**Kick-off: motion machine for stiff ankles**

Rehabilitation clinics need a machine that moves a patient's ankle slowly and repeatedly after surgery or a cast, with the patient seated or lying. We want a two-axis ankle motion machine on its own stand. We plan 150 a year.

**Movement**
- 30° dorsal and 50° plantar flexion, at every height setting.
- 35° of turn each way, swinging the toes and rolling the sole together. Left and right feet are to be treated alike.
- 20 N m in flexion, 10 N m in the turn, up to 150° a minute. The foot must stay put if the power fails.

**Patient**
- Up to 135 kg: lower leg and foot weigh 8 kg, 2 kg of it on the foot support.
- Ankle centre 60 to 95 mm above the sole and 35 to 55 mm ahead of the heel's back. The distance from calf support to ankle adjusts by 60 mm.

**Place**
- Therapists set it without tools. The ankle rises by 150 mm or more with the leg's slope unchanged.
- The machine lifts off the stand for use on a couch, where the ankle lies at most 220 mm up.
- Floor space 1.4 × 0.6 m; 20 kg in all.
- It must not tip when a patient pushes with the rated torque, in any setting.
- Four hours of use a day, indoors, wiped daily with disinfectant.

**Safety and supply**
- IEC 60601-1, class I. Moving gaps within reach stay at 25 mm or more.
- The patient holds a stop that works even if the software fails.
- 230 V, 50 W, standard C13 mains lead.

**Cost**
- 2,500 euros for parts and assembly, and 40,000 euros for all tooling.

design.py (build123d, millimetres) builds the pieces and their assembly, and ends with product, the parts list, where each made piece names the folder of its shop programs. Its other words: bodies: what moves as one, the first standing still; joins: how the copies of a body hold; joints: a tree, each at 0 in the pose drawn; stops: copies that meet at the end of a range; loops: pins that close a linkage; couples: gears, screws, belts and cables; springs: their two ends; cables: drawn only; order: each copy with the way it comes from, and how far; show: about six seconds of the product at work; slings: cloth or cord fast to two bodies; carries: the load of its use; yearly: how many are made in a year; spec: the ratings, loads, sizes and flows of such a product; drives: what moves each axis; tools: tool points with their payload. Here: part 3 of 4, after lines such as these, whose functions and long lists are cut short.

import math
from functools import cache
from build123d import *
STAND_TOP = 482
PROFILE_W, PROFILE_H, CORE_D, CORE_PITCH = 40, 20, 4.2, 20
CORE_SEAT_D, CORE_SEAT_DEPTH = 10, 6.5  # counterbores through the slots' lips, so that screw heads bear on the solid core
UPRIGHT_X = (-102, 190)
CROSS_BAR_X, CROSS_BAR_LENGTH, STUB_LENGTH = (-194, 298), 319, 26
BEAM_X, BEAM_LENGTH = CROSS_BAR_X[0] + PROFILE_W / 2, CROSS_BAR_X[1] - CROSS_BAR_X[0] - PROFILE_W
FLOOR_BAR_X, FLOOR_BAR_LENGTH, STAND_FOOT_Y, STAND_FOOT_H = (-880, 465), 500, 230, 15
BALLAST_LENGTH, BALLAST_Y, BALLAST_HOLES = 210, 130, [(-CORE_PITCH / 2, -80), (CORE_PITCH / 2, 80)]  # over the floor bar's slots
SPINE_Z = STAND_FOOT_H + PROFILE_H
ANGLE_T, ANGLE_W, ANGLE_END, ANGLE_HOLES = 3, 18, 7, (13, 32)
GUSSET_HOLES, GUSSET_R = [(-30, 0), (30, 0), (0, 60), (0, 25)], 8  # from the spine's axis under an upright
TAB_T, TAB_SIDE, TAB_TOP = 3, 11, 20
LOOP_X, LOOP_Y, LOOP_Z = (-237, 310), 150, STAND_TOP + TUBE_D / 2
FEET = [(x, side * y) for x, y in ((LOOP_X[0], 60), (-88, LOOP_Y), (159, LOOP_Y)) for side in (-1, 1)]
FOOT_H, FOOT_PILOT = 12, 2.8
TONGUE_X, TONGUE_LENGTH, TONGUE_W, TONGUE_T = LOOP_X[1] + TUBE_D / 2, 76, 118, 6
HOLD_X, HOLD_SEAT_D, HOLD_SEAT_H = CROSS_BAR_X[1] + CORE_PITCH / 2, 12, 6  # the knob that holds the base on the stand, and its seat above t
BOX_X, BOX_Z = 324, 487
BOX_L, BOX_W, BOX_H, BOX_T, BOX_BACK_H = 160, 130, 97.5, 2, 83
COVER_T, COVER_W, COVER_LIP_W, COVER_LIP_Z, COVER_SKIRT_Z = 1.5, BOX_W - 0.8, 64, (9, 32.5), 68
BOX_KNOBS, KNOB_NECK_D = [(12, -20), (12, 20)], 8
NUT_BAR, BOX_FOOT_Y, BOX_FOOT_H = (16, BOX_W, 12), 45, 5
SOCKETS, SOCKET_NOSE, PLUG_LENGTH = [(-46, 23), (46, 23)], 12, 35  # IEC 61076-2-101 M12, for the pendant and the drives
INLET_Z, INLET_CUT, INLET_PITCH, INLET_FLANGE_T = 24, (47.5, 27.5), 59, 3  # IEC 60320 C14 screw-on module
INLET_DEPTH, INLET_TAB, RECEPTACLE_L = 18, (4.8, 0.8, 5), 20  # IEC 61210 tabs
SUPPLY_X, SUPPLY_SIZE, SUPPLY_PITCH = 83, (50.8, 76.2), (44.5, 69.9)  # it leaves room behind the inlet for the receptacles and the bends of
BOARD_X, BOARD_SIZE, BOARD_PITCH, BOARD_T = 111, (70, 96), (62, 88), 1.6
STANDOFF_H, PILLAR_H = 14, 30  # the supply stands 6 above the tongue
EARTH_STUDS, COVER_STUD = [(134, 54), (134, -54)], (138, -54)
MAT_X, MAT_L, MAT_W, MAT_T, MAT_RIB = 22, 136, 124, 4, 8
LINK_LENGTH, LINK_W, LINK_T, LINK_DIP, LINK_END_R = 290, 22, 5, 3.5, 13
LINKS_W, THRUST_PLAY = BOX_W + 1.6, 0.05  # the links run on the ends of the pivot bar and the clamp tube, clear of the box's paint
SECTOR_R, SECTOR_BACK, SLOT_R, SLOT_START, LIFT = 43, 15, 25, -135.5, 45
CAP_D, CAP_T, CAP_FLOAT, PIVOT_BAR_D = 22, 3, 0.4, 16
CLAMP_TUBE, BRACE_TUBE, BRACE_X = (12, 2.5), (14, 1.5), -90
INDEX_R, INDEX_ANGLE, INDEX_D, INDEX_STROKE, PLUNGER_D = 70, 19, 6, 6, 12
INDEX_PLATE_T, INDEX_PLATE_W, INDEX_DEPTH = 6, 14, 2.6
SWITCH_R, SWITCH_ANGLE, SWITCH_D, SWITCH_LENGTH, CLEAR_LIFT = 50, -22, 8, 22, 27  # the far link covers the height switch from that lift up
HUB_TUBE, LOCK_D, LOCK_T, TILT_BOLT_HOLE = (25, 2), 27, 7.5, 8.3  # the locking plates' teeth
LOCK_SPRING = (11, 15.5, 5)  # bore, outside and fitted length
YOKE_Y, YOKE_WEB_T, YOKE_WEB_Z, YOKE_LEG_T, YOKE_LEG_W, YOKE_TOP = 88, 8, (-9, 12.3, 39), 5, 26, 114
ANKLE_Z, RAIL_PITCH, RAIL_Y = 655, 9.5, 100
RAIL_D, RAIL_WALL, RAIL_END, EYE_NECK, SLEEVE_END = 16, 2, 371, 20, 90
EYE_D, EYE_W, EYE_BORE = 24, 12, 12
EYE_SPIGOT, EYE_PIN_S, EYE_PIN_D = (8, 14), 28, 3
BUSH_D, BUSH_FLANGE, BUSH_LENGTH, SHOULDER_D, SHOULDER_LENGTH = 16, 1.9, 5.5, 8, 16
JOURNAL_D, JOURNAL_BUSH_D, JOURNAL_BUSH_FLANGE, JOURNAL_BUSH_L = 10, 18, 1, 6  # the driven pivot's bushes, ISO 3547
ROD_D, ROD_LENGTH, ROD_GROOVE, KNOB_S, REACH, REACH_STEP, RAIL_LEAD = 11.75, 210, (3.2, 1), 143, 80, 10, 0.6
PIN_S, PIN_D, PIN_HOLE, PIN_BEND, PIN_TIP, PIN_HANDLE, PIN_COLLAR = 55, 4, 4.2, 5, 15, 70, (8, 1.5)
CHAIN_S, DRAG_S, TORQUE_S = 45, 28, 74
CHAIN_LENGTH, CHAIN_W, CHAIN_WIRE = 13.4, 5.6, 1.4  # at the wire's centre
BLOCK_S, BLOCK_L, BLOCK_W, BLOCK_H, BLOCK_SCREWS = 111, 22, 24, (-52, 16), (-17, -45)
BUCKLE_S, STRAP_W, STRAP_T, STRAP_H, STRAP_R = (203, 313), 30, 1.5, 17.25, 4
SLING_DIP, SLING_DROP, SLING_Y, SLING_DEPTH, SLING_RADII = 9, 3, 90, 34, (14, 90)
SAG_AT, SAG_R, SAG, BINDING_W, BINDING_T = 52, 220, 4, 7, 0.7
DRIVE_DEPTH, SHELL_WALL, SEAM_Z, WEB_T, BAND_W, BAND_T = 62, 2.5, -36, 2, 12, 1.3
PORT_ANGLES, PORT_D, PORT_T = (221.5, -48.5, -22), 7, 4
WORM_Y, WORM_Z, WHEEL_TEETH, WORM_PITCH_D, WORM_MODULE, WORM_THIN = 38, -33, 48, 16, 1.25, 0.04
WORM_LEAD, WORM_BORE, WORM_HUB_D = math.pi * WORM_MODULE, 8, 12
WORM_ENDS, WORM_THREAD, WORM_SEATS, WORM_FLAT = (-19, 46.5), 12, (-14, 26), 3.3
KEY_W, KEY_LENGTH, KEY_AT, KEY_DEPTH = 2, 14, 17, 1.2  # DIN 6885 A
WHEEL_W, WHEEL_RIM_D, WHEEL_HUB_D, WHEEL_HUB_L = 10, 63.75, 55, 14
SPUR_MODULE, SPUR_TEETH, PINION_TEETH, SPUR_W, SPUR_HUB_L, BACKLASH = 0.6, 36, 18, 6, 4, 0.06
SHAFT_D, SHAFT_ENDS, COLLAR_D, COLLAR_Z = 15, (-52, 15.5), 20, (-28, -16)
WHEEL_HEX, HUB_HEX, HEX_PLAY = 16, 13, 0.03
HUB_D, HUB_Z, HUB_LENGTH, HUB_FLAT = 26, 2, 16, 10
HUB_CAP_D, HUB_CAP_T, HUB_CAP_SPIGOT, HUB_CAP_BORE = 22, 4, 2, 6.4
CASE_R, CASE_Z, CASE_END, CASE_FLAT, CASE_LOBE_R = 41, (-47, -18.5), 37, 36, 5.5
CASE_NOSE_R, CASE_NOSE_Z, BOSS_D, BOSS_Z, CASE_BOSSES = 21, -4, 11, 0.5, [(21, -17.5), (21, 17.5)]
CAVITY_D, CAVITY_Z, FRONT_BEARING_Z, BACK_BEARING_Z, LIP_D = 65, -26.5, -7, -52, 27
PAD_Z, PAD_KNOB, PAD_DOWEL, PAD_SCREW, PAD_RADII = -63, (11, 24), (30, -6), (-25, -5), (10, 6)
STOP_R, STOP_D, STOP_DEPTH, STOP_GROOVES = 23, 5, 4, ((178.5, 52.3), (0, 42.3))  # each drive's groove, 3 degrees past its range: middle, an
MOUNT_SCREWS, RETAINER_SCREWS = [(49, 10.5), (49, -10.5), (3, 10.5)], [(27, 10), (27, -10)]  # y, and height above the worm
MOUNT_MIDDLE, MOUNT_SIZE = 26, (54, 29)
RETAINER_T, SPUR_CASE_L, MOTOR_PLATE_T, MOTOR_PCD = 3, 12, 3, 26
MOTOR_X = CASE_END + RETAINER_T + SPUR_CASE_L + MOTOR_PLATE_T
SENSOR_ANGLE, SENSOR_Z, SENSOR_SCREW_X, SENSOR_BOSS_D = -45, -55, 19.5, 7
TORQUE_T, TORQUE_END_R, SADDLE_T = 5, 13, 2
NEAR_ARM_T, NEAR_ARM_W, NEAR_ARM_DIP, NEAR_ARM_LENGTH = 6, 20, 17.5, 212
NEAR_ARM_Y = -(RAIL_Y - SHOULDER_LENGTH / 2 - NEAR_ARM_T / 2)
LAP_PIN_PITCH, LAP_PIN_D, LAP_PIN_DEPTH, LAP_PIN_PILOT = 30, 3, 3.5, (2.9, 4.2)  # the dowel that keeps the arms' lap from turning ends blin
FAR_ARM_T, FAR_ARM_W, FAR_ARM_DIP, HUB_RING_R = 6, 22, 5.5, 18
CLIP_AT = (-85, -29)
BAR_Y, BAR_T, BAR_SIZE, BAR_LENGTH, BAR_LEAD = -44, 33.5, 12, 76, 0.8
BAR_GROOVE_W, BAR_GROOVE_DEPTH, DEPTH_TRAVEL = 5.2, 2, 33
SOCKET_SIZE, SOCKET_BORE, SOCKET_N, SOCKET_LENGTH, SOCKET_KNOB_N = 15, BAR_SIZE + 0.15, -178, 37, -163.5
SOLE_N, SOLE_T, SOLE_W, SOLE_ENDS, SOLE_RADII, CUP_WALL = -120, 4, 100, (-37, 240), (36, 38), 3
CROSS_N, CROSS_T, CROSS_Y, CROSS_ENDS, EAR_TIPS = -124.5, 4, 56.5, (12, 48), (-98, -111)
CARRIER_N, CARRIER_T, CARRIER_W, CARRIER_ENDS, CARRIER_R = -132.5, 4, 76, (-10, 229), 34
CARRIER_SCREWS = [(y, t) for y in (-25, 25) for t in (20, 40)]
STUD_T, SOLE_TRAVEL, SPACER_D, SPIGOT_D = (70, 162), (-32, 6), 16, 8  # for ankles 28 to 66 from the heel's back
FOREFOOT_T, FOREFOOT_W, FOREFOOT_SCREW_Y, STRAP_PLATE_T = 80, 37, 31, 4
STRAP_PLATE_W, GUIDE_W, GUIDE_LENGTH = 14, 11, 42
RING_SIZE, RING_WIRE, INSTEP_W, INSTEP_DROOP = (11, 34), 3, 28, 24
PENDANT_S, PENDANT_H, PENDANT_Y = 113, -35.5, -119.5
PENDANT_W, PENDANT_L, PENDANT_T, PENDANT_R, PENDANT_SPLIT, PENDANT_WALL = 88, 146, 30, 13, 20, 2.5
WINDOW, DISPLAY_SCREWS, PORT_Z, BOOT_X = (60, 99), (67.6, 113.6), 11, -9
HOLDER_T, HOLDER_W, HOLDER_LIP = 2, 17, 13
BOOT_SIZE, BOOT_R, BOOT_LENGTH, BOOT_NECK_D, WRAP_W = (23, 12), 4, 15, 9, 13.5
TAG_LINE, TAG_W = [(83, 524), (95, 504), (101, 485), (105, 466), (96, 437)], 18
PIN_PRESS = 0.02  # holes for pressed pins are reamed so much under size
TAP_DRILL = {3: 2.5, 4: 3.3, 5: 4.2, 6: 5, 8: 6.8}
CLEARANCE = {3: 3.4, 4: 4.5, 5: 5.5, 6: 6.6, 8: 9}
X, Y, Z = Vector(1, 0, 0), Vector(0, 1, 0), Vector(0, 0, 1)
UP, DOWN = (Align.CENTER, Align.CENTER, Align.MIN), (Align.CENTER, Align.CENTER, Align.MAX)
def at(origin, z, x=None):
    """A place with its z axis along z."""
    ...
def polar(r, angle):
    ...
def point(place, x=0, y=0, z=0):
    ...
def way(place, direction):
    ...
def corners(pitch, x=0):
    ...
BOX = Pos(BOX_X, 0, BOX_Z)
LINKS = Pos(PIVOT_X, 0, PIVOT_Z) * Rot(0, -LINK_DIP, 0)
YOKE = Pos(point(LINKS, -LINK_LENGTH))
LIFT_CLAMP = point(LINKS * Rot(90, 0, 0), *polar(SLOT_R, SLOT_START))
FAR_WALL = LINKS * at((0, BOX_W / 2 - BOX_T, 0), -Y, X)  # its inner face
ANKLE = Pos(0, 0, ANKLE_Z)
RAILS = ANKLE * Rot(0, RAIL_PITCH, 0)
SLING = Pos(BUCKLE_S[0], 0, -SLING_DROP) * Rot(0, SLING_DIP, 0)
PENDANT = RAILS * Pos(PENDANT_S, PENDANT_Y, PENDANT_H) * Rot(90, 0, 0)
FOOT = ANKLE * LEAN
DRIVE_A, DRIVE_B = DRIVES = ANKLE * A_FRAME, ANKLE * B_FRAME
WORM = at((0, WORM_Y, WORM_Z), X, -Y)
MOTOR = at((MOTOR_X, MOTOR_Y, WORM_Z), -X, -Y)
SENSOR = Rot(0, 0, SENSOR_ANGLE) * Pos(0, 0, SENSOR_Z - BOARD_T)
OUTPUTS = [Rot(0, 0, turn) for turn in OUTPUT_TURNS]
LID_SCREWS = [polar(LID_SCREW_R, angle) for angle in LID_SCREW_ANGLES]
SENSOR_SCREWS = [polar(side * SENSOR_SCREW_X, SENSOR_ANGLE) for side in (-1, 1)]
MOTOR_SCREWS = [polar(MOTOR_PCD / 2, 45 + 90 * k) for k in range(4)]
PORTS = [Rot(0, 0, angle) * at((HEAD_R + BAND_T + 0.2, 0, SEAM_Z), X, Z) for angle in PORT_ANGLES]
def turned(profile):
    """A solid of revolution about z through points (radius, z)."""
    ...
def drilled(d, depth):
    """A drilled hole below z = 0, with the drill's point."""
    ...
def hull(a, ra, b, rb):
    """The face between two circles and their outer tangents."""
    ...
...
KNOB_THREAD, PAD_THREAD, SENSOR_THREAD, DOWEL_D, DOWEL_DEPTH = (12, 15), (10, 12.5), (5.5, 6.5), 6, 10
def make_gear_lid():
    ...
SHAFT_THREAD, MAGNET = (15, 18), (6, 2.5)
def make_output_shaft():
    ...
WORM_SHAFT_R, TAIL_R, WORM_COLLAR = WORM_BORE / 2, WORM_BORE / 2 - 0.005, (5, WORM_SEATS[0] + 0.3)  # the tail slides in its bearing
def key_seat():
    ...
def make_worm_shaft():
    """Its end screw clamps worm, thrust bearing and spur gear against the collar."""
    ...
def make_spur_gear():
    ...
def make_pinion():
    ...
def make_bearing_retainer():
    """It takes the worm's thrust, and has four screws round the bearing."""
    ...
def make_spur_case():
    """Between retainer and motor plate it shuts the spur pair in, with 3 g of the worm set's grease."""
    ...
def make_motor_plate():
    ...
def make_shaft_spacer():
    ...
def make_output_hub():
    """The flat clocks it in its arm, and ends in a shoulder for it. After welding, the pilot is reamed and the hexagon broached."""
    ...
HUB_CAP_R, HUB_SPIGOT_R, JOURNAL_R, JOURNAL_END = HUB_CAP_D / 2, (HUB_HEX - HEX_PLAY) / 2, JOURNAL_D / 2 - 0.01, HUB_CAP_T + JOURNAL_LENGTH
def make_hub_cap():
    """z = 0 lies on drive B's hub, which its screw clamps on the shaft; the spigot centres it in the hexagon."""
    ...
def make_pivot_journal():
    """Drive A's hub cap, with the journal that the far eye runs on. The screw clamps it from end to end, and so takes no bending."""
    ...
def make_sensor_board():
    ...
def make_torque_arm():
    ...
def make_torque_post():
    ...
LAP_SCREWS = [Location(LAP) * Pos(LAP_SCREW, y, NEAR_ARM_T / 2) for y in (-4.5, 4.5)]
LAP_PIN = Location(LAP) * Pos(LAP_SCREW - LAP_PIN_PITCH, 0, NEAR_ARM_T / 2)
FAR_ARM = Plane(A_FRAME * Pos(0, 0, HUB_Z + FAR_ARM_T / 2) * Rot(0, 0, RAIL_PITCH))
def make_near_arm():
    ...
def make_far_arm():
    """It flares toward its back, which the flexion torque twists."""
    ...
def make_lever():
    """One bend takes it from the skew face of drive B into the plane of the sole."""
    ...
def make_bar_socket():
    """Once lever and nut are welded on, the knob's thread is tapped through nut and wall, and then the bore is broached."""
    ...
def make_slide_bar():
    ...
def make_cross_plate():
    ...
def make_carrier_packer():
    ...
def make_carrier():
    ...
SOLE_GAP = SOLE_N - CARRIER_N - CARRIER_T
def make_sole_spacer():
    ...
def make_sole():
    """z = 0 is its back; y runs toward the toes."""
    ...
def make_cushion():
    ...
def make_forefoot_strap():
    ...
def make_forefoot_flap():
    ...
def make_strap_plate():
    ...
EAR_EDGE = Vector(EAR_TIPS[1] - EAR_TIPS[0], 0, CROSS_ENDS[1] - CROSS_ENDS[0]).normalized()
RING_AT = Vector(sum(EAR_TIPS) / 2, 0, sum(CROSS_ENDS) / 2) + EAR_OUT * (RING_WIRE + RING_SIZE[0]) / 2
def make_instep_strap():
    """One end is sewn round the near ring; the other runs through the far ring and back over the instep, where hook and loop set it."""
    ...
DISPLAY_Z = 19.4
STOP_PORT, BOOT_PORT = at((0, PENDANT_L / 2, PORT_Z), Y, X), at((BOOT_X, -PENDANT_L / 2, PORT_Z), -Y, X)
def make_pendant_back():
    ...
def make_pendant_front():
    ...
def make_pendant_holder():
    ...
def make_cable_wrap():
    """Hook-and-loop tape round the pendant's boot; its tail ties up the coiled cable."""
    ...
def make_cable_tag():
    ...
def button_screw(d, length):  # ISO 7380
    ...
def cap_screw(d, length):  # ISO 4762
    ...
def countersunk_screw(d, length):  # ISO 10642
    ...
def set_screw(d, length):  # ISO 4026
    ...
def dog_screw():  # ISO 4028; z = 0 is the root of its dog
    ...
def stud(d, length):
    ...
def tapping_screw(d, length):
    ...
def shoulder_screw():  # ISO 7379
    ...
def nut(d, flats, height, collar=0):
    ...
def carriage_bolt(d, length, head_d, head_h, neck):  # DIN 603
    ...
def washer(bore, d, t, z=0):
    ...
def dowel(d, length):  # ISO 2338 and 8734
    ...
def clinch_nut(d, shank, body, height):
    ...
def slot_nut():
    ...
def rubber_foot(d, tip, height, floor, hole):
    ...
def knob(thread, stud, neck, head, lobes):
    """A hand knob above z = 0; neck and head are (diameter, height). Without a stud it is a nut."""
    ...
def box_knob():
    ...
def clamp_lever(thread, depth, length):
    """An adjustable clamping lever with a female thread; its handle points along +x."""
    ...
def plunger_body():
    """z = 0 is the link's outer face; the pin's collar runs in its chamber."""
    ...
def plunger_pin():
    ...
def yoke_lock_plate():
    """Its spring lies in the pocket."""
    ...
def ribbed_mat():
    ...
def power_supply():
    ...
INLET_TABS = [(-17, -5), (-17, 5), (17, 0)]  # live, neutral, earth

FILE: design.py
def mains_inlet():
    t = INLET_FLANGE_T
    with BuildPart() as inlet:
        with BuildSketch():
            RectangleRounded(INLET_PITCH + 8, INLET_CUT[1] + 4, 4)
            with GridLocations(INLET_PITCH, 0, 2, 1):
                Circle(CLEARANCE[3] / 2, mode=Mode.SUBTRACT)
        extrude(amount=t)
        Box(INLET_CUT[0] - 0.5, INLET_CUT[1] - 0.5, INLET_DEPTH, align=DOWN)
        with Locations((11, 0, t)):
            Box(17, 24, 15, align=DOWN, mode=Mode.SUBTRACT)
        with Locations((9, -7, t - 15), (9, 7, t - 15), (13, 0, t - 15)):
            Box(4, 2, 12, align=UP)
        with Locations((-15, 0, t)):
            Box(11, 19, 3, align=UP)
        with Locations((-3.5, 0, t)):
            Box(8, 24, 1, align=UP)
        with Locations(*[(x, y, -INLET_DEPTH) for x, y in INLET_TABS]):
            Box(*INLET_TAB, align=DOWN)
    return inlet.part


def tab_receptacle():
    """z = 0 is its mouth, whose spring rolls pinch the tab; the wire leaves toward -z."""
    with BuildPart() as receptacle:
        Box(7, 4.6, RECEPTACLE_L / 2, align=DOWN)
        Cylinder(2.2, RECEPTACLE_L, align=DOWN)
        Box(INLET_TAB[0] + 0.1, INLET_TAB[1] - 0.05, INLET_TAB[2] + 1, align=DOWN, mode=Mode.SUBTRACT)
    return receptacle.part


def hex_pillar():
    with BuildPart() as pillar:
        add(nut(3, 5.5, PILLAR_H))
        Cylinder(1.5, PILLAR_H - 8, align=UP)
        Cylinder(1.5, 6, align=DOWN)
    return pillar.part


SOCKET_TAIL, PLUG_THREAD = 9, 7


def panel_socket():
    """z = 0 is the panel's outer face."""
    with BuildPart() as socket:
        add(nut(12, 15, 3))
        add(turned([(0, -SOCKET_TAIL), (6, -SOCKET_TAIL), (6, 0), (7, 0), (7, SOCKET_NOSE), (6, SOCKET_NOSE), (6, 3), (0, 3)]))
    return socket.part


def cable_plug():
    """z = 0 is the socket's mouth."""
    return turned([(0, -PLUG_THREAD), (6, -PLUG_THREAD), (6, 0), (7.25, 0), (7.25, 9), (5.5, 9), (5.5, 22), (3.5, PLUG_LENGTH), (0, PLUG_LENGTH)])


def ring_lug():
    with BuildPart() as lug:
        extrude(hull((0, 0), 4, (12, 0), 2.2), 0.8)
        Hole(2.15, 1)
        with Locations(at((9, 0, 2), X)):
            Cylinder(2, 7, align=UP)
    return lug.part


def cam_buckle():
    """z = 0 is the rail's axis; the webbing passes between roller and cam."""
    half, under, over = STRAP_W / 2 + 1.5, STRAP_H - STRAP_T / 2, STRAP_H + STRAP_T / 2
    with BuildPart() as buckle:
        with Locations((0, 0, RAIL_D / 2)):
            Box(2 * half, 16, 1.5, align=UP)
        with BuildSketch(Plane.YZ.offset(half), Plane.YZ.offset(-half - 2.5)):
            with Locations((0, RAIL_D / 2)):
                RectangleRounded(20, 17, 2, align=UP[1:])
        extrude(amount=2.5)
        with Locations(at((0, 0, under - 3), X)):
            Cylinder(3, 2 * half)
        with Locations((0, 0, over)):
            Box(2 * half, 9, 3, align=UP)
        with Locations((0, 0, over + 3)):
            Box(2 * half, 20, 2, align=UP)
        with Locations(at((-half - 2.5, 0, 20.5), -X)):
            add(turned([(0, 0), (3.8, 0), (3.8, 3), (3, 5), (1.5, 6), (0, 6)]))
    return buckle.part


def wire_ring(length, width, radius, wire):
    with BuildPart() as piece:
        with BuildSketch(mode=Mode.PRIVATE) as line:
            RectangleRounded(length, width, radius)
        with BuildSketch(Plane((0, width / 2), z_dir=X)):
            Circle(wire / 2)
        sweep(path=line.sketch.wire())
    return piece.part


def keeper_chain():
    """It hangs in a loop from its screw, at the origin, to the safety pin."""
    pitch, span, top = CHAIN_LENGTH - CHAIN_WIRE + 0.1, way(RAILS, X * (PIN_S - CHAIN_S)).X, 1.55
    strands = [at((x, 0, top - (k + 0.5) * pitch), (Y, X)[k % 2], Z) for x in (0, span) for k in range(4)]
    with BuildPart() as chain:
        with Locations(*strands, at((span / 2, 0, top - 4 * pitch - 1.3 * CHAIN_WIRE), Y, X)):
            add(wire_ring(CHAIN_LENGTH, CHAIN_W, CHAIN_W / 2 - 0.01, CHAIN_WIRE))
    return chain.part


def journal_bush():
    """z = 0 is the underside of its flange."""
    bore, seat, flange, end = JOURNAL_D / 2 + 0.02, EYE_BORE / 2, JOURNAL_BUSH_D / 2, JOURNAL_BUSH_FLANGE - JOURNAL_BUSH_L
    return turned([(bore, end), (seat - 0.3, end), (seat, end + 0.5), (seat, 0), (flange, 0), (flange, JOURNAL_BUSH_FLANGE), (bore + 0.4, JOURNAL_BUSH_FLANGE), (bore, JOURNAL_BUSH_FLANGE - 0.4)])


def saddle_washer():
    with BuildPart() as saddle:
        add(washer(5.4, 18, SADDLE_T + 3, RAIL_D / 2 - 3))
        with Locations(Plane.YZ):
            Hole(RAIL_D / 2, 10)
    return saddle.part


WORM_TIP_R, WORM_ROOT_R, STOP_SEAT = WORM_PITCH_D / 2 + WORM_MODULE, WORM_PITCH_D / 2 - 1.25 * WORM_MODULE, 10


def worm_gap(r):
    """Width of the worm's groove at a radius."""
    return WORM_LEAD / 2 + WORM_THIN + 2 * (r - WORM_PITCH_D / 2) * math.tan(math.radians(20))


def worm():
    bore, hub, outer = WORM_BORE / 2 + 0.01, WORM_HUB_D / 2, WORM_TIP_R + 0.3
    blank = [(bore, -WORM_THREAD), (WORM_TIP_R - 2.5, -WORM_THREAD), (WORM_TIP_R, 1.5 - WORM_THREAD), (WORM_TIP_R, WORM_THREAD - 1.5), (WORM_TIP_R - 2.5, WORM_THREAD),
             (hub, WORM_THREAD), (hub, WORM_SEATS[1]), (bore, WORM_SEATS[1])]
    section = Face(Wire.make_polygon([(r, 0, side * worm_gap(r) / 2) for r, side in ((WORM_ROOT_R, -1), (outer, -1), (outer, 1), (WORM_ROOT_R, 1))]))
    groove = Solid.sweep(section, Wire([Edge.make_helix(WORM_LEAD, WORM_LEAD, WORM_PITCH_D / 2)]), is_frenet=True)
    turns = math.ceil(WORM_THREAD / WORM_LEAD) + 1
    with BuildPart() as piece:
        add(revolved(blank).rotate(Axis.Z, 90))
        Box(WORM_SHAFT_R + 1, KEY_W + 0.02, 2 * WORM_SEATS[1], align=(Align.MIN, Align.CENTER, Align.CENTER), mode=Mode.SUBTRACT)
        for k in range(-turns, turns):
            add(Pos(0, 0, k * WORM_LEAD) * groove, mode=Mode.SUBTRACT, clean=False)
    return piece.part


def worm_key():
    with BuildPart() as key:
        extrude(key_seat(), KEY_W)
    return key.part

def wheel_section(z):
    """The teeth that mesh with the worm's section at z from the wheel's middle."""
    worm_r, involute = WORM_PITCH_D / 2, lambda a: math.tan(a) - a
    pitch, depth, lead = WORM_Y - worm_r, math.sqrt(worm_r**2 - z**2), WORM_LEAD / math.tau
    root, tip = [WORM_Y - math.sqrt((r + WORM_MODULE / 4)**2 - z**2) for r in (WORM_TIP_R, WORM_ROOT_R)]
    tip, step, edges = min(tip, WHEEL_RIM_D / 2), 360 / WHEEL_TEETH, []

    def flank(k, side, r):
        slope = math.tan(math.radians(20)) * depth / worm_r - side * lead * z / worm_r**2
        half, pressure = (WORM_LEAD / 2 - BACKLASH) / 2 + slope * (worm_r - depth), math.atan(slope)
        angle = lead * math.asin(z / worm_r) / pitch + side * (half / pitch + involute(pressure) - involute(math.acos(pitch * math.cos(pressure) / r)))
        return (*polar(r, k * step + math.degrees(angle)), z)

    for k in range(WHEEL_TEETH):
        rise = (root, (root + tip) / 2, tip)
        edges += [Edge.make_three_point_arc(*(flank(k, -1, r) for r in rise)), Edge.make_line(flank(k, -1, tip), flank(k, 1, tip)),
                  Edge.make_three_point_arc(*(flank(k, 1, r) for r in rise[::-1])), Edge.make_line(flank(k, 1, root), flank(k + 1, -1, root))]
    return Wire(edges)


def worm_wheel():
    """Throated, it wraps the worm and meets it along a line. Its teeth lie about z = 0, its hub below."""
    with BuildPart() as wheel:
        add(Solid.make_loft([wheel_section(k * WHEEL_W / 4) for k in range(-2, 3)]))
        with Locations((0, 0, -WHEEL_W / 2)):
            Cylinder(WHEEL_HUB_D / 2, WHEEL_HUB_L - WHEEL_W, align=DOWN)
        extrude(hexagon(WHEEL_HEX), WHEEL_HUB_L, both=True, mode=Mode.SUBTRACT)
        with Locations(at((STOP_R, 0, WHEEL_W / 2 - WHEEL_HUB_L), -Z)):
            add(drilled(STOP_D - PIN_PRESS, STOP_SEAT), mode=Mode.SUBTRACT)
    return wheel.part


MOTOR_LEADS = (15.5, 0, -62)


def gear_motor():
    with BuildPart() as motor:
        add(turned([(3.05, 2.5), (8, 2.5), (8, 0), (16, 0), (16, -32), (15.5, -32), (15.5, -71), (14, -71), (14, -84), (0, -84), (0, -6), (3.05, -6)]))
        with Locations(*MOTOR_SCREWS):
            Hole(1.5, 6.5)
    return motor.part


def motor_shaft():
    with BuildPart() as shaft:
        extrude(d_face(6, 2.5), 15)
        with Locations((0, 0, -5.9)):
            Cylinder(3, 9, align=UP)
    return shaft.part


def cable_boot(tail):
    """A slide-in boot on its cable; z = 0 is the outer face of its panel, and its neck fills the open port."""
    with BuildPart() as boot:
        add(turned([(0, -PORT_T - 1.5), (5, -PORT_T - 1.5), (5, -PORT_T), (PORT_D / 2, -PORT_T), (PORT_D / 2, 0), (5, 0), (5, 1.5), (4, 2), (3.2, 2.5 + tail), (0, 2.5 + tail)]))
        Box(BAND_W / 2 - 0.3, PORT_D, PORT_T, align=(Align.MIN, Align.CENTER, Align.MAX))
        Hole(2.3, PORT_T + tail + 3)
    return boot.part


def p_clip():
    with BuildPart() as clip:
        extrude(hull((0, 0), 4.5, (0, -6), 4.5), 1.2)
        with Locations(at((0, -8.5, 3.5), X)):
            Cylinder(3.5, 9)
            Hole(2.3, 9)
        Hole(2.15, 2)
    return clip.part


DISPLAY_PLUG = (BOOT_X, -50, DISPLAY_Z - 6)


def display():
    with BuildPart() as module:
        with Locations((0, 0, DISPLAY_Z)):
            Box(74, 120, BOARD_T, align=UP)
            Box(67, 105, BOARD_T + 5, align=UP)
            Box(14, 14, 1.5, align=DOWN)
            with Locations(*corners(DISPLAY_SCREWS)):
                Hole(1.6, BOARD_T)
        with Locations(DISPLAY_PLUG):
            Box(16, 8, 6, align=UP)
    return module.part


def stop_button():
    return turned([(0, -18), (4, -18), (4, -7), (5, -7), (5, 0), (7.5, 0), (7.5, 2.5), (6.5, 4.5), (4.5, 6.3), (2, 7), (0, 7)])


def pendant_boot():
    with BuildPart() as boot:
        with BuildSketch():
            RectangleRounded(*BOOT_SIZE, BOOT_R)
        extrude(amount=WRAP_W)
        with BuildSketch(Plane.XY.offset(WRAP_W)):
            RectangleRounded(*[size + 2 * STRAP_T for size in BOOT_SIZE], BOOT_R + STRAP_T)
        extrude(amount=BOOT_LENGTH - WRAP_W)
        neck = BOOT_NECK_D / 2
        add(turned([(0, 0), (neck, 0), (neck, -PENDANT_WALL), (neck + 2, -PENDANT_WALL), (neck + 2, -PENDANT_WALL - 2), (0, -PENDANT_WALL - 2)]))
        Box(BOOT_NECK_D, PENDANT_SPLIT - PORT_Z, PENDANT_WALL, align=(Align.CENTER, Align.MIN, Align.MAX))
        Hole(2.1, BOOT_LENGTH)
    return boot.part


# Where the copies go

SIDES = (-1, 1)  # near, far
BEAM_Z, HALF_W = STAND_TOP - PROFILE_H / 2, PROFILE_W / 2
STUB_X = CROSS_BAR_X[0] - HALF_W - STUB_LENGTH
BEAM, SPINE = at((BEAM_X, 0, BEAM_Z), X, Y), at((0, 0, SPINE_Z + PROFILE_H / 2), X, Y)
CROSS_BARS = [at((x, -CROSS_BAR_LENGTH / 2, BEAM_Z), Y, X * end) for x, end in zip(CROSS_BAR_X, SIDES)]
UPRIGHT_SCREWS, SPINE_SCREWS, CROSS_BAR_SCREWS = [[bar * hole * Pos(0, 0, -CORE_SEAT_DEPTH) for bar in bars for hole in holes]
                                                  for bars, holes in (([BEAM], BEAM_HOLES), ([SPINE], SPINE_HOLES), (CROSS_BARS, CROSS_BAR_HOLES))]
GUSSETS = [at((x, side * HALF_W, SPINE.position.Z), Y * side, X * -side) for x in UPRIGHT_X for side in SIDES]
GUSSET_SCREWS = [gusset * at((x, y, ANGLE_T), Z, Y if y else X) for gusset in GUSSETS for x, y in GUSSET_HOLES]
TABS = [at((x, side * CROSS_BAR_LENGTH / 2, BEAM_Z), Y * side, X * -side) for x in CROSS_BAR_X for side in SIDES]
TAB_SCREWS = [tab * Pos(side * CORE_PITCH / 2, 0, TAB_T) for tab in TABS for side in SIDES]
SHORT_ANGLES = [at((CROSS_BAR_X[0] + end * HALF_W, side * HALF_W, BEAM_Z), Z * end * side, X * end) for side in SIDES for end in SIDES]
LONG_ANGLES = [at((CROSS_BAR_X[1] - HALF_W, side * HALF_W, BEAM_Z), Z * -side, -X) for side in SIDES]
LONG_ANGLES += [at((x + side * PROFILE_H / 2, side * CORE_PITCH / 2, STAND_TOP - PROFILE_H), Y * side, X * side) for x, side in zip(UPRIGHT_X, SIDES)]
ANGLE_SCREWS = [angle * hole for angles, holes in ((SHORT_ANGLES, ANGLE_HOLES[:1]), (LONG_ANGLES, ANGLE_HOLES)) for angle in angles for hole in angle_holes(holes)]
STAND_FEET = [Pos(x + end * CORE_PITCH / 2, side * STAND_FOOT_Y, STAND_FOOT_H) for x, end in zip(FLOOR_BAR_X, SIDES) for side in SIDES]
SLOT_SCREWS = ANGLE_SCREWS + [foot * at((0, 0, -ANGLE_T), -Z, Y) for foot in STAND_FEET] + GUSSET_SCREWS
FLOOR_SCREWS = [at((x, side * CORE_PITCH / 2, STAND_FOOT_H), -Z, X) for x in FLOOR_BAR_X for side in SIDES]
BALLASTS = [Pos(FLOOR_BAR_X[1], side * BALLAST_Y, SPINE_Z) for side in SIDES]
BALLAST_SCREWS = [ballast * at((x, y, PROFILE_H), Z, Y) for ballast in BALLASTS for x, y in BALLAST_HOLES]
SLOT_NUTS = [place * Pos(0, 0, -ANGLE_T) for place in SLOT_SCREWS] + [place * Pos(0, 0, -PROFILE_H) for place in FLOOR_SCREWS + BALLAST_SCREWS] + [at((HOLD_X, 0, STAND_TOP), Z, Y)]
TONGUE_BAR = at((LOOP_X[1], 0, LOOP_Z), -Y, X)
COVER_NUTS = [BOX * place * Pos(0, 0, -t) * Rot(180, 0, 0) for places, t in ((COVER_SCREWS, COVER_T + BOX_T), (INLET_SCREWS, BOX_T)) for place in places]
INLET = BOX * at((BOX_L, 0, INLET_Z), X, Y)
RECEPTACLES = [INLET * Pos(x, y, -INLET_DEPTH) for x, y in INLET_TABS]
SOCKET_PLACES = [BOX * at((0, y, z), -X, Y) for y, z in SOCKETS]
EARTH_POINTS = [BOX * Pos(*p, 0) * Rot(0, 0, turn) for p, turn in zip(EARTH_STUDS, (-90, 180))] + [BOX * at((*COVER_STUD, BOX_H + COVER_T), -Z, -X)]
EARTH_LUGS = [place * Pos(0, 0, t) for place, t in zip(EARTH_POINTS, (BOX_T, BOX_T, COVER_T))]
NEAR_LINK, FAR_LINK = [LINKS * at((0, y, 0), -Y, X) for y in (-LINKS_W / 2, LINKS_W / 2 + LINK_T)]
PLUNGER = FAR_LINK * at((*polar(INDEX_R, INDEX_ANGLE), 0), -Z)
SWITCH = FAR_WALL * Pos(*SWITCH_AT, -BOX_T)
PIVOT_CAPS = [LINKS * at((0, side * PIVOT_BAR_HALF, 0), Y * side) for side in SIDES]
LIFT_HEAD, LIFT_WASHER = NEAR_LINK * Rot(0, 0, SLOT_START) * Pos(SLOT_R, 0, LINK_T), at(LIFT_CLAMP + Y * (LINKS_W / 2 + LINK_T), Y, X)
TILT_HEAD, TILT_WASHER = FAR_LINK * at((-LINK_LENGTH, 0, 0), -Z, X), YOKE * at(Y * -(LINKS_W / 2 + LINK_T), -Y, X)
TILT_LOCKS = [YOKE * at(Y * side * HUB_TUBE_LENGTH / 2, Y * side) for side in SIDES]
RAIL_AXES = [RAILS * Pos(0, side * RAIL_Y, 0) for side in SIDES]
BLOCKS = [rail * Pos(BLOCK_S, 0, 0) * Rot(0, 0, turn) for rail, turn in zip(RAIL_AXES, (0, 180))]
BLOCK_BOLTS = [block * at((0, BLOCK_W / 2 + YOKE_LEG_T, h), Y) for block in BLOCKS for h in BLOCK_SCREWS]
BUSHES = [rail * at(Y * side * EYE_W / 2, Y * side) for rail in RAIL_AXES for side in SIDES]
CHAIN_NUT, PIN_SEAT = [RAIL_AXES[0] * at((s, -RAIL_D / 2, 0), -Y, X) for s in (CHAIN_S, PIN_S)]
DRAG_NUT = RAIL_AXES[0] * at((DRAG_S, 0, -RAIL_D / 2), -Z, X)
TORQUE_AXIS = RAIL_AXES[1] * Pos(TORQUE_S, 0, 0)
SOLE = FOOT * at((SOLE_N, 0, 0), X, Y)
CARRIER = FOOT * at((CARRIER_N, 0, 0), X, Y)
CLIP = ANKLE * Location(FAR_ARM) * Pos(*CLIP_AT, FAR_ARM_T / 2)
STRAP_PLATES = [CARRIER * Pos(side * FOREFOOT_SCREW_Y, FOREFOOT_T, CARRIER_T + STRAP_T) for side in SIDES]
MOUNT = at((CASE_END, MOUNT_MIDDLE, WORM_Z), X, Y)
FLIP = Rot(180, 0, 0)
WHEELS = [drive * output for drive, output in zip(DRIVES, OUTPUTS)]
HUB_FACES = [drive * Pos(0, 0, HUB_Z + HUB_LENGTH) for drive in DRIVES]
SHELL_SEATS, TIP_SEATS = [[well * Pos(0, 0, SEAT_FLOOR) for side in (1, -1) for well in SCREW_WELLS[side][wells]] for wells in (slice(-1), slice(-1, None))]
BEARINGS = {  # bore, inner ring, outside, width, and the places in a drive
    "6002": (15, 20.4, 32, 9, [Pos(0, 0, COLLAR_Z[1]), Pos(0, 0, BACK_BEARING_Z)]),
    "30/8": (8, 12.5, 22, 11, [WORM * Pos(0, 0, WORM_SEATS[1])]),
    "688": (8, 10.6, 16, 5, [WORM * Pos(0, 0, WORM_ENDS[0])])}


def each(places, piece):
    return [place * piece for place in places]


def in_drives(piece, *places):
    """The piece at these places in drive A, then in drive B."""
    return [drive * place * piece for drive in DRIVES for place in places or [Location()]]


def inner_rings(size):
    bore, inner, _, width, places = BEARINGS[size]
    return in_drives(washer(bore, inner, width), *places)


def outer_rings(size):
    _, inner, outside, width, places = BEARINGS[size]
    return in_drives(washer(inner + 0.2, outside, width), *places)


if __name__ == "__main__":
    assembly = Compound(children=[
        BEAM * make_beam(),  # Beam-1
        *each([at((x, 0, SPINE_Z + PROFILE_H), Z, Y) for x in UPRIGHT_X], make_upright()),  # Upright
        *each(UPRIGHT_SCREWS, button_screw(5, 25)),  # Upright screw
        *each(CROSS_BARS, make_cross_bar()),  # Cross bar
        *each(CROSS_BAR_SCREWS, button_screw(5, 45)),  # Cross bar screw
        at((STUB_X, 0, BEAM_Z), X, Y) * make_beam_stub(),  # Beam stub-1
        *each([at((x, 0, STAND_FOOT_H + PROFILE_H / 2), Y, X) for x in FLOOR_BAR_X], make_floor_bar()),  # Floor bar
        *each(FLOOR_SCREWS, button_screw(5, 25)),  # Floor bar screw
        *each(BALLASTS, make_ballast()),  # Ballast
        *each(BALLAST_SCREWS, button_screw(5, 25)),  # Ballast screw
        SPINE * make_spine(),  # Spine-1
        *each(SPINE_SCREWS, button_screw(5, 25)),  # Spine screw
        *each(GUSSETS, make_gusset()),  # Gusset
        *each(SHORT_ANGLES, make_short_angle()),  # Short angle
        *each(LONG_ANGLES, make_long_angle()),  # Long angle
        *each(SLOT_SCREWS, button_screw(5, 8)),  # Slot screw
        *each(SLOT_NUTS, slot_nut()),  # Slot nut
        *each(STAND_FEET, rubber_foot(30, 24, STAND_FOOT_H, ANGLE_T, 5.3)),  # Stand foot
        *each(TABS, make_retaining_tab()),  # Retaining tab
        *each(TAB_SCREWS, button_screw(5, 12)),  # Tab screw

        Pos(0, 0, LOOP_Z) * make_base_loop(),  # Base loop-1
        TONGUE_BAR * make_tongue_bar(),  # Tongue bar-1
        TONGUE_BAR * HOLD_SEAT * knob(5, 20, (11, 5), (21, 8), 6),  # Stand knob-1
        Pos(TONGUE_X, 0, BOX_Z + BOX_T) * make_tongue(),  # Tongue-1
        *each([Pos(x, y, STAND_TOP) for x, y in FEET], rubber_foot(17, 11, FOOT_H, 4, 3.6)),  # Rubber foot
        *each([at((x, y, STAND_TOP - 4), -Z) for x, y in FEET], tapping_screw(3.5, 9.5)),  # Foot screw
        BOX * make_box_tray(),  # Box tray-1
        BOX * make_box_cover(),  # Box cover-1
        BOX * make_cover_gasket(),  # Cover gasket-1
        FAR_WALL * make_index_plate(),  # Index plate-1
        SWITCH * stud(SWITCH_D, SWITCH_LENGTH),  # Height switch-1
        SWITCH * Pos(0, 0, BOX_T + INDEX_PLATE_T) * nut(SWITCH_D, 13, 4),  # Switch nut-1
        BOX * Pos(MAT_X + MAT_L / 2, 0, 0) * ribbed_mat(),  # Ribbed mat-1
        BOX * Pos(BOX_KNOBS[0][0], 0, -NUT_BAR[2]) * make_nut_bar(),  # Nut bar-1
        *each([BOX * Pos(BOX_KNOBS[0][0], side * BOX_FOOT_Y, -NUT_BAR[2]) for side in SIDES], turned([(0, 0), (8, 0), (6.7, -BOX_FOOT_H), (0, -BOX_FOOT_H)])),  # Box foot
        *each([BOX * Pos(x, y, BOX_T + TONGUE_T) for x, y in BOX_KNOBS], box_knob()),  # Box knob
        *each(COVER_NUTS, clinch_nut(3, 4.2, 6.3, 1.5)),  # Cover nut
        *each([BOX * place for place in COVER_SCREWS], button_screw(3, 6)),  # Cover screw
        *each([BOX * Pos(x, y, 0) for x, y in STANDOFFS], washer(3, 4.2, STANDOFF_H)),  # Standoff
        BOX * Pos(SUPPLY_X, 0, STANDOFF_H) * power_supply(),  # Power supply-1
        *each([BOX * Pos(x, y, STANDOFF_H + BOARD_T) for x, y in STANDOFFS[:4]], button_screw(3, 6)),  # Supply screw
        *each([BOX * Pos(x, y, STANDOFF_H) for x, y in STANDOFFS[4:]], hex_pillar()),  # Board pillar
        BOX * Pos(BOARD_X, 0, STANDOFF_H + PILLAR_H) * make_main_board(),  # Main board-1
        *each([BOX * Pos(x, y, STANDOFF_H + PILLAR_H + BOARD_T) for x, y in STANDOFFS[4:]], button_screw(3, 6)),  # Board screw
        INLET * mains_inlet(),  # Mains inlet-1
        *each(RECEPTACLES, tab_receptacle()),  # Tab receptacle
        *each([BOX * place * Pos(0, 0, INLET_FLANGE_T) for place in INLET_SCREWS], button_screw(3, 8)),  # Inlet screw
        *each(EARTH_POINTS, stud(4, 12)),  # Earth stud
        *each(EARTH_LUGS, ring_lug()),  # Earth lug
        *each([lug * Pos(0, 0, 0.8) for lug in EARTH_LUGS], nut(4, 7, 3.2, 1.8)),  # Earth nut
        SOCKET_PLACES[0] * panel_socket(),  # Pendant socket-1
        SOCKET_PLACES[1] * panel_socket(),  # Drive socket-1
        *each([place * Pos(0, 0, -BOX_T) * FLIP for place in SOCKET_PLACES], nut(12, 18, 6)),  # Panel nut
        SOCKET_PLACES[0] * Pos(0, 0, SOCKET_NOSE) * cable_plug(),  # Pendant plug-1
        SOCKET_PLACES[1] * Pos(0, 0, SOCKET_NOSE) * cable_plug(),  # Drive plug-1
        LINKS * Rot(90, 0, 0) * make_pivot_bar(),  # Pivot bar-1
        at(LIFT_CLAMP - Y * LINKS_W / 2, Y) * make_clamp_tube(),  # Clamp tube-1
        *each(PIVOT_CAPS, make_pivot_cap()),  # Pivot cap
        *each([cap * Pos(0, 0, CAP_SPIGOT_L + CAP_T) for cap in PIVOT_CAPS], button_screw(6, 20)),  # Pivot screw
        LIFT_WASHER * washer(6.4, 12, 1.6),  # Lift washer-1
        LIFT_HEAD * carriage_bolt(6, 150, 16.5, 3.8, 4),  # Lift bolt-1
        LIFT_WASHER * Pos(0, 0, 1.6) * clamp_lever(6, 12, 55),  # Lift lever-1

        NEAR_LINK * make_near_link(),  # Near link-1
        FAR_LINK * make_far_link(),  # Far link-1
        PLUNGER * plunger_body(),  # Plunger body-1
        PLUNGER * plunger_pin(),  # Plunger pin-1
        PLUNGER * nut(PLUNGER_D, 18, 6),  # Plunger nut-1
        *each(TILT_LOCKS, washer(TILT_BOLT_HOLE, LOCK_D, LOCK_T, LOCK_T)),  # Link lock plate
        LINKS * at((BRACE_X, -LINKS_W / 2, 0), Y) * make_link_brace(),  # Link brace-1
        TILT_WASHER * washer(8.4, 16, 1.6),  # Tilt washer-1
        TILT_HEAD * carriage_bolt(8, 160, 20.5, 4.8, 4.5),  # Tilt bolt-1
        TILT_WASHER * Pos(0, 0, 1.6) * Rot(0, 0, -112) * clamp_lever(8, 20, 59),  # Tilt lever-1

        YOKE * at(X * YOKE_X, X, Y) * make_yoke_web(),  # Yoke web-1
        *each([YOKE * at(Y * y, -Y, X) for y in (YOKE_LEG_T - YOKE_Y, YOKE_Y)], make_yoke_leg()),  # Yoke leg
        YOKE * at(Y * -HUB_TUBE_LENGTH / 2, Y) * make_yoke_tube(),  # Yoke tube-1
        *each(TILT_LOCKS, yoke_lock_plate()),  # Yoke lock plate
        *each([lock * Pos(0, 0, LOCK_T - LOCK_SPRING[2]) for lock in TILT_LOCKS], washer(*LOCK_SPRING)),  # Lock spring
        *each(BLOCKS, make_rail_block()),  # Rail block
        *each(BLOCK_BOLTS, button_screw(6, 14)),  # Block screw
        *each([block * Pos(0, 0, RAIL_D / 2) for block in BLOCKS], dog_screw()),  # Rail set screw
        *each([rail * Pos(KNOB_S, 0, RAIL_D / 2) for rail in RAIL_AXES], nut(6, 10, 5)),  # Rail nut
        *each([rail * Pos(KNOB_S, 0, ROD_D / 2 + 12) for rail in RAIL_AXES], knob(6, 12, (11, 4), (22, 9), 6)),  # Rail knob
        RAIL_AXES[0] * make_near_rail(),  # Near rail-1
        RAIL_AXES[1] * make_far_rail(),  # Far rail-1
        *each([rail * at((RAIL_END, 0, 0), X) for rail in RAIL_AXES], turned([(0, -8), (5.5, -8), (6.05, -7), (6.05, 0), (8, 0), (8, 0.8), (7, 1.5), (0, 1.5)])),  # Rail cap
        DRAG_NUT * nut(3, 5.5, 1.5),  # Drag nut-1
        DRAG_NUT * Pos(0, 0, (ROD_D - RAIL_D) / 2 - ROD_GROOVE[1] + 5.05) * set_screw(3, 5),  # Drag screw-1
        Pos(point(RAIL_AXES[0], PIN_S)) * make_safety_pin(),  # Safety pin-1
        *each([PIN_SEAT * Pos(0, 0, z) for z in (0, PIN_COLLAR[1] + CHAIN_WIRE)], washer(PIN_D, *PIN_COLLAR)),  # Pin collar
        CHAIN_NUT * nut(3, 5.5, PIN_COLLAR[1]),  # Chain nut-1
        CHAIN_NUT * Pos(0, 0, PIN_COLLAR[1] + CHAIN_WIRE) * button_screw(3, 5),  # Chain screw-1
        Pos(point(CHAIN_NUT, 0, 0, PIN_COLLAR[1] + CHAIN_WIRE / 2)) * keeper_chain(),  # Chain-1
        *each([rail * Pos(s, 0, 0) for rail in RAIL_AXES for s in BUCKLE_S], cam_buckle()),  # Buckle
        RAILS * make_ankle_end_strap(),  # Ankle end strap-1
        RAILS * make_knee_end_strap(),  # Knee end strap-1
        RAILS * SLING * make_calf_pad(),  # Calf pad-1
        *each([RAILS * SLING * Pos(0, y, 0) for y in (0, 2 * SLING_Y - STRAP_T + BINDING_T)], make_pad_binding()),  # Pad binding

        PENDANT * make_pendant_holder(),  # Pendant holder-1
        *each([BLOCKS[0] * at((0, -BLOCK_W / 2 - HOLDER_T, h), -Y) for h in BLOCK_SCREWS], button_screw(6, 10)),  # Holder screw
        PENDANT * make_pendant_back(),  # Pendant back-1
        PENDANT * make_pendant_front(),  # Pendant front-1
        PENDANT * display(),  # Display-1
        *each([PENDANT * Pos(x, y, DISPLAY_Z - 2) * FLIP for x, y in corners(DISPLAY_SCREWS)], tapping_screw(2.9, 9.5)),  # Pendant screw
        PENDANT * STOP_PORT * stop_button(),  # Stop button-1
        PENDANT * STOP_PORT * Pos(0, 0, -PENDANT_WALL) * FLIP * nut(10, 12, 2.5),  # Button nut-1
        PENDANT * BOOT_PORT * pendant_boot(),  # Pendant boot-1
        PENDANT * BOOT_PORT * make_cable_wrap(),  # Cable wrap-1
        at((TAG_LINE[0][0], PENDANT_Y - PORT_Z - BOOT_SIZE[1] / 2 - STRAP_T, TAG_LINE[0][1]), -Y, X) * make_cable_tag(),  # Cable tag-1

        RAIL_AXES[0] * make_near_rod(),  # Near rod-1
        RAIL_AXES[1] * make_far_rod(),  # Far rod-1
        *each([rail * at((0, 0, 0), X, -Z) for rail in RAIL_AXES], make_rail_eye()),  # Rail eye
        *each([rail * at((EYE_PIN_S, -5, 0), Y) for rail in RAIL_AXES], dowel(EYE_PIN_D, 10)),  # Eye pin
        *each(BUSHES[:2], make_pivot_bush()),  # Pivot bush
        *each(BUSHES[2:], journal_bush()),  # Journal bush
        RAIL_AXES[1] * make_rod_sleeve(),  # Rod sleeve-1
        *each([TORQUE_AXIS * at((0, 0, 0), Y * side, X) for side in SIDES], saddle_washer()),  # Saddle washer
        TORQUE_AXIS * at(Y * (RAIL_D / 2 + SADDLE_T), Y) * make_torque_post(),  # Torque post-1
        TORQUE_AXIS * at(Y * -(RAIL_D / 2 + SADDLE_T), -Y) * button_screw(5, 40),  # Torque screw-1
        DRIVE_A * Pos(0, 0, BOSS_Z) * make_torque_arm(),  # Torque arm-1
        *each([DRIVE_A * Pos(x, y, BOSS_Z + TORQUE_T) for x, y in CASE_BOSSES], button_screw(5, 14)),  # Torque arm screw

        *in_drives(make_gear_case()),  # Gear case
        *in_drives(make_gear_lid()),  # Gear lid
        *in_drives(cap_screw(3, 10), *[Pos(x, y, LID_SEAT_Z) * FLIP for x, y in LID_SCREWS]),  # Lid screw
        *outer_rings("6002"),  # Output bearing outer ring
        *inner_rings("6002"),  # Output bearing inner ring
        *outer_rings("30/8"),  # Thrust bearing outer ring
        *inner_rings("30/8"),  # Thrust bearing inner ring
        *outer_rings("688"),  # Tail bearing outer ring
        *inner_rings("688"),  # Tail bearing inner ring
        *each(WHEELS, make_output_shaft()),  # Output shaft
        *each([wheel * Pos(0, 0, WORM_Z) for wheel in WHEELS], worm_wheel()),  # Worm wheel
        *each([wheel * Pos(STOP_R, 0, SPIGOT_Z - STOP_DEPTH + 1) for wheel in WHEELS], dowel(STOP_D, 14)),  # Stop pin
        *in_drives(washer(SHAFT_D + 0.1, COLLAR_D, 1), Pos(0, 0, SPIGOT_Z)),  # Shim
        *in_drives(turned([(0, 0), (MAGNET[0] / 2, 0), (MAGNET[0] / 2, MAGNET[1]), (0, MAGNET[1])]), Pos(0, 0, SHAFT_ENDS[0])),  # Magnet
        *in_drives(make_shaft_spacer(), Pos(0, 0, FRONT_BEARING_Z)),  # Shaft spacer
        *each([wheel * Pos(0, 0, HUB_Z) for wheel in WHEELS], make_output_hub()),  # Output hub
        HUB_FACES[0] * make_pivot_journal(),  # Pivot journal-1
        HUB_FACES[0] * Pos(0, 0, JOURNAL_END) * washer(6.4, 18, 1.6),  # Journal washer-1

        HUB_FACES[0] * Pos(0, 0, JOURNAL_END + 1.6) * button_screw(6, 35),  # Journal screw-1
        HUB_FACES[1] * make_hub_cap(),  # Hub cap-1
        *in_drives(make_worm_shaft(), WORM),  # Worm shaft
        *in_drives(worm_key(), WORM),  # Worm key
        *in_drives(worm(), WORM),  # Worm
        *in_drives(make_spur_gear(), WORM * Pos(0, 0, CASE_END + SPUR_HUB_L)),  # Spur gear
        *in_drives(washer(4.3, 12, 1), WORM * Pos(0, 0, CASE_END + SPUR_HUB_L + SPUR_W)),  # Worm washer
        *in_drives(button_screw(4, 8), WORM * Pos(0, 0, CASE_END + SPUR_HUB_L + SPUR_W + 1)),  # Worm screw
        *in_drives(make_bearing_retainer(), MOUNT),  # Bearing retainer
        *in_drives(cap_screw(3, 10), *[MOUNT * Pos(y - MOUNT_MIDDLE, z, RETAINER_T) for y, z in RETAINER_SCREWS]),  # Retainer screw
        *in_drives(make_spur_case(), MOUNT * Pos(0, 0, RETAINER_T)),  # Spur case
        *in_drives(make_motor_plate(), MOUNT * Pos(0, 0, RETAINER_T + SPUR_CASE_L)),  # Motor plate
        *in_drives(cap_screw(3, 25), *[at((MOTOR_X, y, WORM_Z + z), X) for y, z in MOUNT_SCREWS]),  # Mount screw
        *in_drives(gear_motor(), MOTOR),  # Gear motor
        *in_drives(motor_shaft(), MOTOR * Rot(0, 0, 180 / PINION_TEETH)),  # Motor shaft
        *in_drives(make_pinion(), MOTOR * Rot(0, 0, 180 / PINION_TEETH) * Pos(0, 0, 7.3)),  # Pinion
        *in_drives(button_screw(3, 8), *[MOTOR * Pos(x, y, MOTOR_PLATE_T) for x, y in MOTOR_SCREWS]),  # Motor screw
        *in_drives(make_sensor_board(), SENSOR),  # Sensor board
        *in_drives(button_screw(3, 6), *[Pos(x, y, SENSOR_Z - BOARD_T) * FLIP for x, y in SENSOR_SCREWS]),  # Sensor screw
        *in_drives(make_front_shell()),  # Front shell
        *in_drives(make_back_shell()),  # Back shell
        *in_drives(button_screw(3, 6), *SHELL_SEATS),  # Shell screw
        *in_drives(tapping_screw(2.9, 9.5), *TIP_SEATS),  # Tip screw
        DRIVE_A * make_band_a(),  # Band A-1
        DRIVE_B * make_band_b(),  # Band B-1
        *each([DRIVE_A * port for port in PORTS[:2]], cable_boot(22)),  # Cable boot
        DRIVE_B * PORTS[2] * cable_boot(0),  # Grommet-1

        ANKLE * make_near_arm(),  # Near arm-1
        ANKLE * make_far_arm(),  # Far arm-1
        *each([ANKLE * place * Pos(0, 0, FAR_ARM_T) for place in LAP_SCREWS], button_screw(4, 12)),  # Lap screw
        ANKLE * LAP_PIN * Pos(0, 0, -LAP_PIN_DEPTH) * dowel(LAP_PIN_D, 10),  # Lap pin-1
        RAIL_AXES[0] * at(Y * -SHOULDER_LENGTH / 2, -Y) * shoulder_screw(),  # Shoulder screw-1
        ANKLE * at(Y * (NEAR_ARM_Y + NEAR_ARM_T / 2), Y) * nut(6, 10, 5.2),  # Pivot nut-1
        DRIVE_B * Pos(*PAD_DOWEL, PAD_Z + DOWEL_DEPTH - 16) * dowel(DOWEL_D, 16),  # Dowel-1
        DRIVE_B * Pos(*PAD_KNOB, PAD_Z - FAR_ARM_T) * FLIP * knob(8, 16, (16, 23), (36, 13), 7),  # Star knob-1
        DRIVE_B * Pos(*PAD_SCREW, PAD_Z - FAR_ARM_T) * FLIP * button_screw(6, 14),  # Pad screw-1
        CLIP * p_clip(),  # Cable clip-1
        CLIP * Pos(0, 0, 1.2) * button_screw(4, 6),  # Clip screw-1

        FOOT * make_lever(),  # Lever-1
        HUB_FACES[1] * Pos(0, 0, HUB_CAP_T) * button_screw(6, 16),  # Hub screw-1
        FOOT * Pos(SOCKET_N, BAR_Y, BAR_T) * make_bar_socket(),  # Bar socket-1
        FOOT * Pos(SOCKET_KNOB_N, BAR_Y, BAR_T + SOCKET_SIZE / 2) * nut(5, 9, 4),  # Socket nut-1
        FOOT * Pos(SOCKET_KNOB_N, BAR_Y, BAR_T + BAR_SIZE / 2 - BAR_GROOVE_DEPTH + 13) * knob(5, 13, (11, 5), (21, 8), 6),  # Depth knob-1
        FOOT * Pos(CROSS_N, BAR_Y, BAR_T) * make_slide_bar(),  # Slide bar-1
        FOOT * make_cross_plate(),  # Cross plate-1
        *each([FOOT * at(RING_AT + Y * side * CROSS_Y, Y, EAR_EDGE) for side in SIDES], wire_ring(RING_SIZE[1], RING_SIZE[0], 3, RING_WIRE)),  # Strap ring
        CARRIER * Pos(0, 0, CARRIER_T) * make_carrier_packer(),  # Carrier packer-1
        CARRIER * make_carrier(),  # Carrier-1
        *each([CARRIER * Pos(y, t, 0) * FLIP for y, t in CARRIER_SCREWS], button_screw(4, 12)),  # Carrier screw
        FOOT * make_forefoot_strap(),  # Forefoot strap-1
        FOOT * make_forefoot_flap(),  # Forefoot flap-1
        *each(STRAP_PLATES, make_strap_plate()),  # Strap plate
        *each([place * Pos(side * (STRAP_PLATE_W + GUIDE_W + RING_WIRE) / 2, 0, RING_WIRE / 2) for place, side in zip(STRAP_PLATES, SIDES)], wire_ring(GUIDE_W, GUIDE_LENGTH, 3, RING_WIRE)),  # Strap guide
        *each([place * Pos(0, 0, -CARRIER_T - STRAP_T) * FLIP for place in STRAP_PLATES], button_screw(4, 10)),  # Strap screw
        FOOT * make_instep_strap(),  # Instep strap-1
        SOLE * make_sole(),  # Sole-1
        SOLE * Pos(0, 0, SOLE_T) * make_cushion(),  # Cushion-1
        *each([SOLE * Pos(0, t, -SOLE_GAP) for t in STUD_T], make_sole_spacer()),  # Sole spacer
        *each([SOLE * Pos(0, t, SOLE_T) for t in STUD_T], countersunk_screw(5, 22)),  # Sole screw
        CARRIER * Pos(0, STUD_T[0], 0) * FLIP * knob(5, 0, (12, 0), (35, 6), 24),  # Sole disc-1
        CARRIER * Pos(0, STUD_T[1], 0) * FLIP * knob(5, 0, (11, 5), (17, 8), 12),  # Sole knob-1
    ])


def made(name, material, finish, **more):
    return {name: {"folder": name.lower().replace(" ", "_"), "material": material, "finish": finish, **more}}


def thread(d, start, end, male=False, pitch=None):
    return {"male": male, "d": d, "pitch": pitch or {3: 0.5, 4: 0.7, 5: 0.8, 6: 1, 8: 1.25}[d], "from": list(start), "to": list(end)}


def bought(name, what, finish=None, material=None, grams=None, *threads):
    more = {"finish": finish, "material": material, "grams": grams, "threads": list(threads)}
    return {name: {"bought": what, **{key: value for key, value in more.items() if value}}}


def on_axis(d, z0, z1, male=False, pitch=None):
    return thread(d, (0, 0, z0), (0, 0, z1), male, pitch)


STAINLESS, BAR, STEEL, SHEET = "stainless steel 304", "stainless steel 303", "mild steel S235", "steel DC01"
STRONG_STEEL, CARBON, TEMPERED, BRONZE, ACETAL = "structural steel S355", "steel C45", "alloy steel 42CrMo4", "phosphor bronze", "acetal (POM)"
CASE_STEEL = "case-hardening steel 16MnCr5"
DUPLEX = "duplex stainless steel 1.4462"
ALLOY, PROFILE, SOFT_ALLOY = "aluminium 6061-T6", "aluminium 6063-T6", "aluminium 5052-H32"
BRIGHT, BLACK, WHITE, GREY = "stainless steel", "black plastic", "white paint", "#b4b2ac paint"
MOTOR_NAME = "planetary gear motor 32 mm, 24 V DC 8.5 W, 139:1, 42 rpm, 0.75 N m rated, 2 N m peak, with Hall encoder"
THRUST_NAME = "double-row angular contact ball bearing 30/8-2RS, 8 x 22 x 11, C0 2.6 kN"
WORM_SET = "worm gear set, module 1.25, 48:1, centres 38"  # run in 15 g of synthetic worm gear grease; by DIN 3996 the flanks take 370 MPa at 28 N m, and bear 520
PLUNGER_NAME = "indexing plunger M12 x 1.5 with spring and rest position, pin 6, stroke 6"
LOCK_NAME = "pair of weld-on serrated locking plates 27, 48 teeth"
# Screws in metal that are not set by hand go in with medium thread locker. The magnets are poled across their diameter.
SCREWS = {
    "ISO7380 M3x5": ["Chain screw"], "ISO7380 M3x6": ["Cover screw", "Supply screw", "Board screw", "Sensor screw", "Shell screw"], "ISO7380 M3x8": ["Motor screw", "Inlet screw"],
    "ISO7380 M4x6": ["Clip screw"], "ISO7380 M4x8": ["Worm screw"], "ISO7380 M4x10": ["Strap screw"], "ISO7380 M4x12": ["Lap screw", "Carrier screw"],
    "ISO7380 M5x8": ["Slot screw"], "ISO7380 M5x12": ["Tab screw"], "ISO7380 M5x14": ["Torque arm screw"], "ISO7380 M5x25": ["Floor bar screw", "Ballast screw", "Spine screw", "Upright screw"],
    "ISO7380 M5x40": ["Torque screw"], "ISO7380 M5x45": ["Cross bar screw"], "ISO7380 M6x10": ["Holder screw"], "ISO7380 M6x14": ["Block screw", "Pad screw"],
    "ISO7380 M6x16": ["Hub screw"], "ISO7380 M6x20": ["Pivot screw"], "ISO7380 M6x35": ["Journal screw"],
    "ISO4762 M3x10": ["Lid screw", "Retainer screw"], "ISO4762 M3x25": ["Mount screw"], "ISO10642 M5x22": ["Sole screw"],
    "ISO4026 M3x5": ["Drag screw"], "TAPPING 3.5x9.5": ["Foot screw"], "TAPPING 2.9x9.5": ["Pendant screw", "Tip screw"],
    "ISO10511 M4": ["Earth nut"], "ISO4032 M6": ["Pivot nut"], "ISO4035 M3": ["Chain nut", "Drag nut"], "ISO4035 M8x1": ["Switch nut"], "ISO4035 M12x1": ["Panel nut"],
    "ISO4035 M12x1.5": ["Plunger nut"], "FOOT 16x5": ["Box foot"],
    "ISO7089 M6": ["Lift washer"], "ISO7089 M8": ["Tilt washer"], "ISO2338 3x10": ["Eye pin", "Lap pin"], "ISO2338 6x16": ["Dowel"],
    "CLINCH M3": ["Cover nut"], "STANDOFF M3x14": ["Standoff"], "STUD M4x12": ["Earth stud"], "MAGNET 6x2.5": ["Magnet"],
    "BEARING 6002": ["Output bearing outer ring", "Output bearing inner ring"], "BEARING 688": ["Tail bearing outer ring", "Tail bearing inner ring"]}
PIECES = [
    *[made(name, PROFILE, "anodised aluminium") for name in ("Beam", "Beam stub", "Upright", "Cross bar", "Spine", "Floor bar")],
    *[made(name, STEEL, "zinc steel") for name in ("Short angle", "Long angle")],
    made("Gusset", ALLOY, "anodised aluminium"), made("Retaining tab", STEEL, "black paint"), made("Ballast", STEEL, "black paint"),
    *[made(name, STRONG_STEEL, WHITE) for name in ("Base loop", "Tongue")],
    *[made(name, STEEL, WHITE) for name in ("Tongue bar", "Yoke web", "Yoke leg", "Yoke tube")],
    made("Box tray", STEEL, GREY), made("Index plate", STEEL, GREY), made("Nut bar", STRONG_STEEL, GREY), made("Box cover", SHEET, WHITE), made("Cover gasket", "foam", "#26282a foam"),
    *[made(name, "FR4", "green") for name in ("Main board", "Sensor board")],
    made("Far link", DUPLEX, BRIGHT),
    *[made(name, STAINLESS, BRIGHT) for name in ("Near link", "Link brace", "Far rail", "Rod sleeve", "Safety pin", "Near arm", "Far arm", "Lever",
                                                 "Output hub", "Bar socket", "Slide bar", "Cross plate", "Torque arm", "Torque post", "Bearing retainer", "Strap plate",
                                                 "Pivot bar", "Clamp tube")],
    made("Near rail", STAINLESS, BRIGHT, threads=[thread(d, X * s + side * RAIL_D / 2, X * s + side * (RAIL_D / 2 - RAIL_WALL)) for s, side, d in NEAR_RAIL_HOLES if d in TAP_DRILL]),
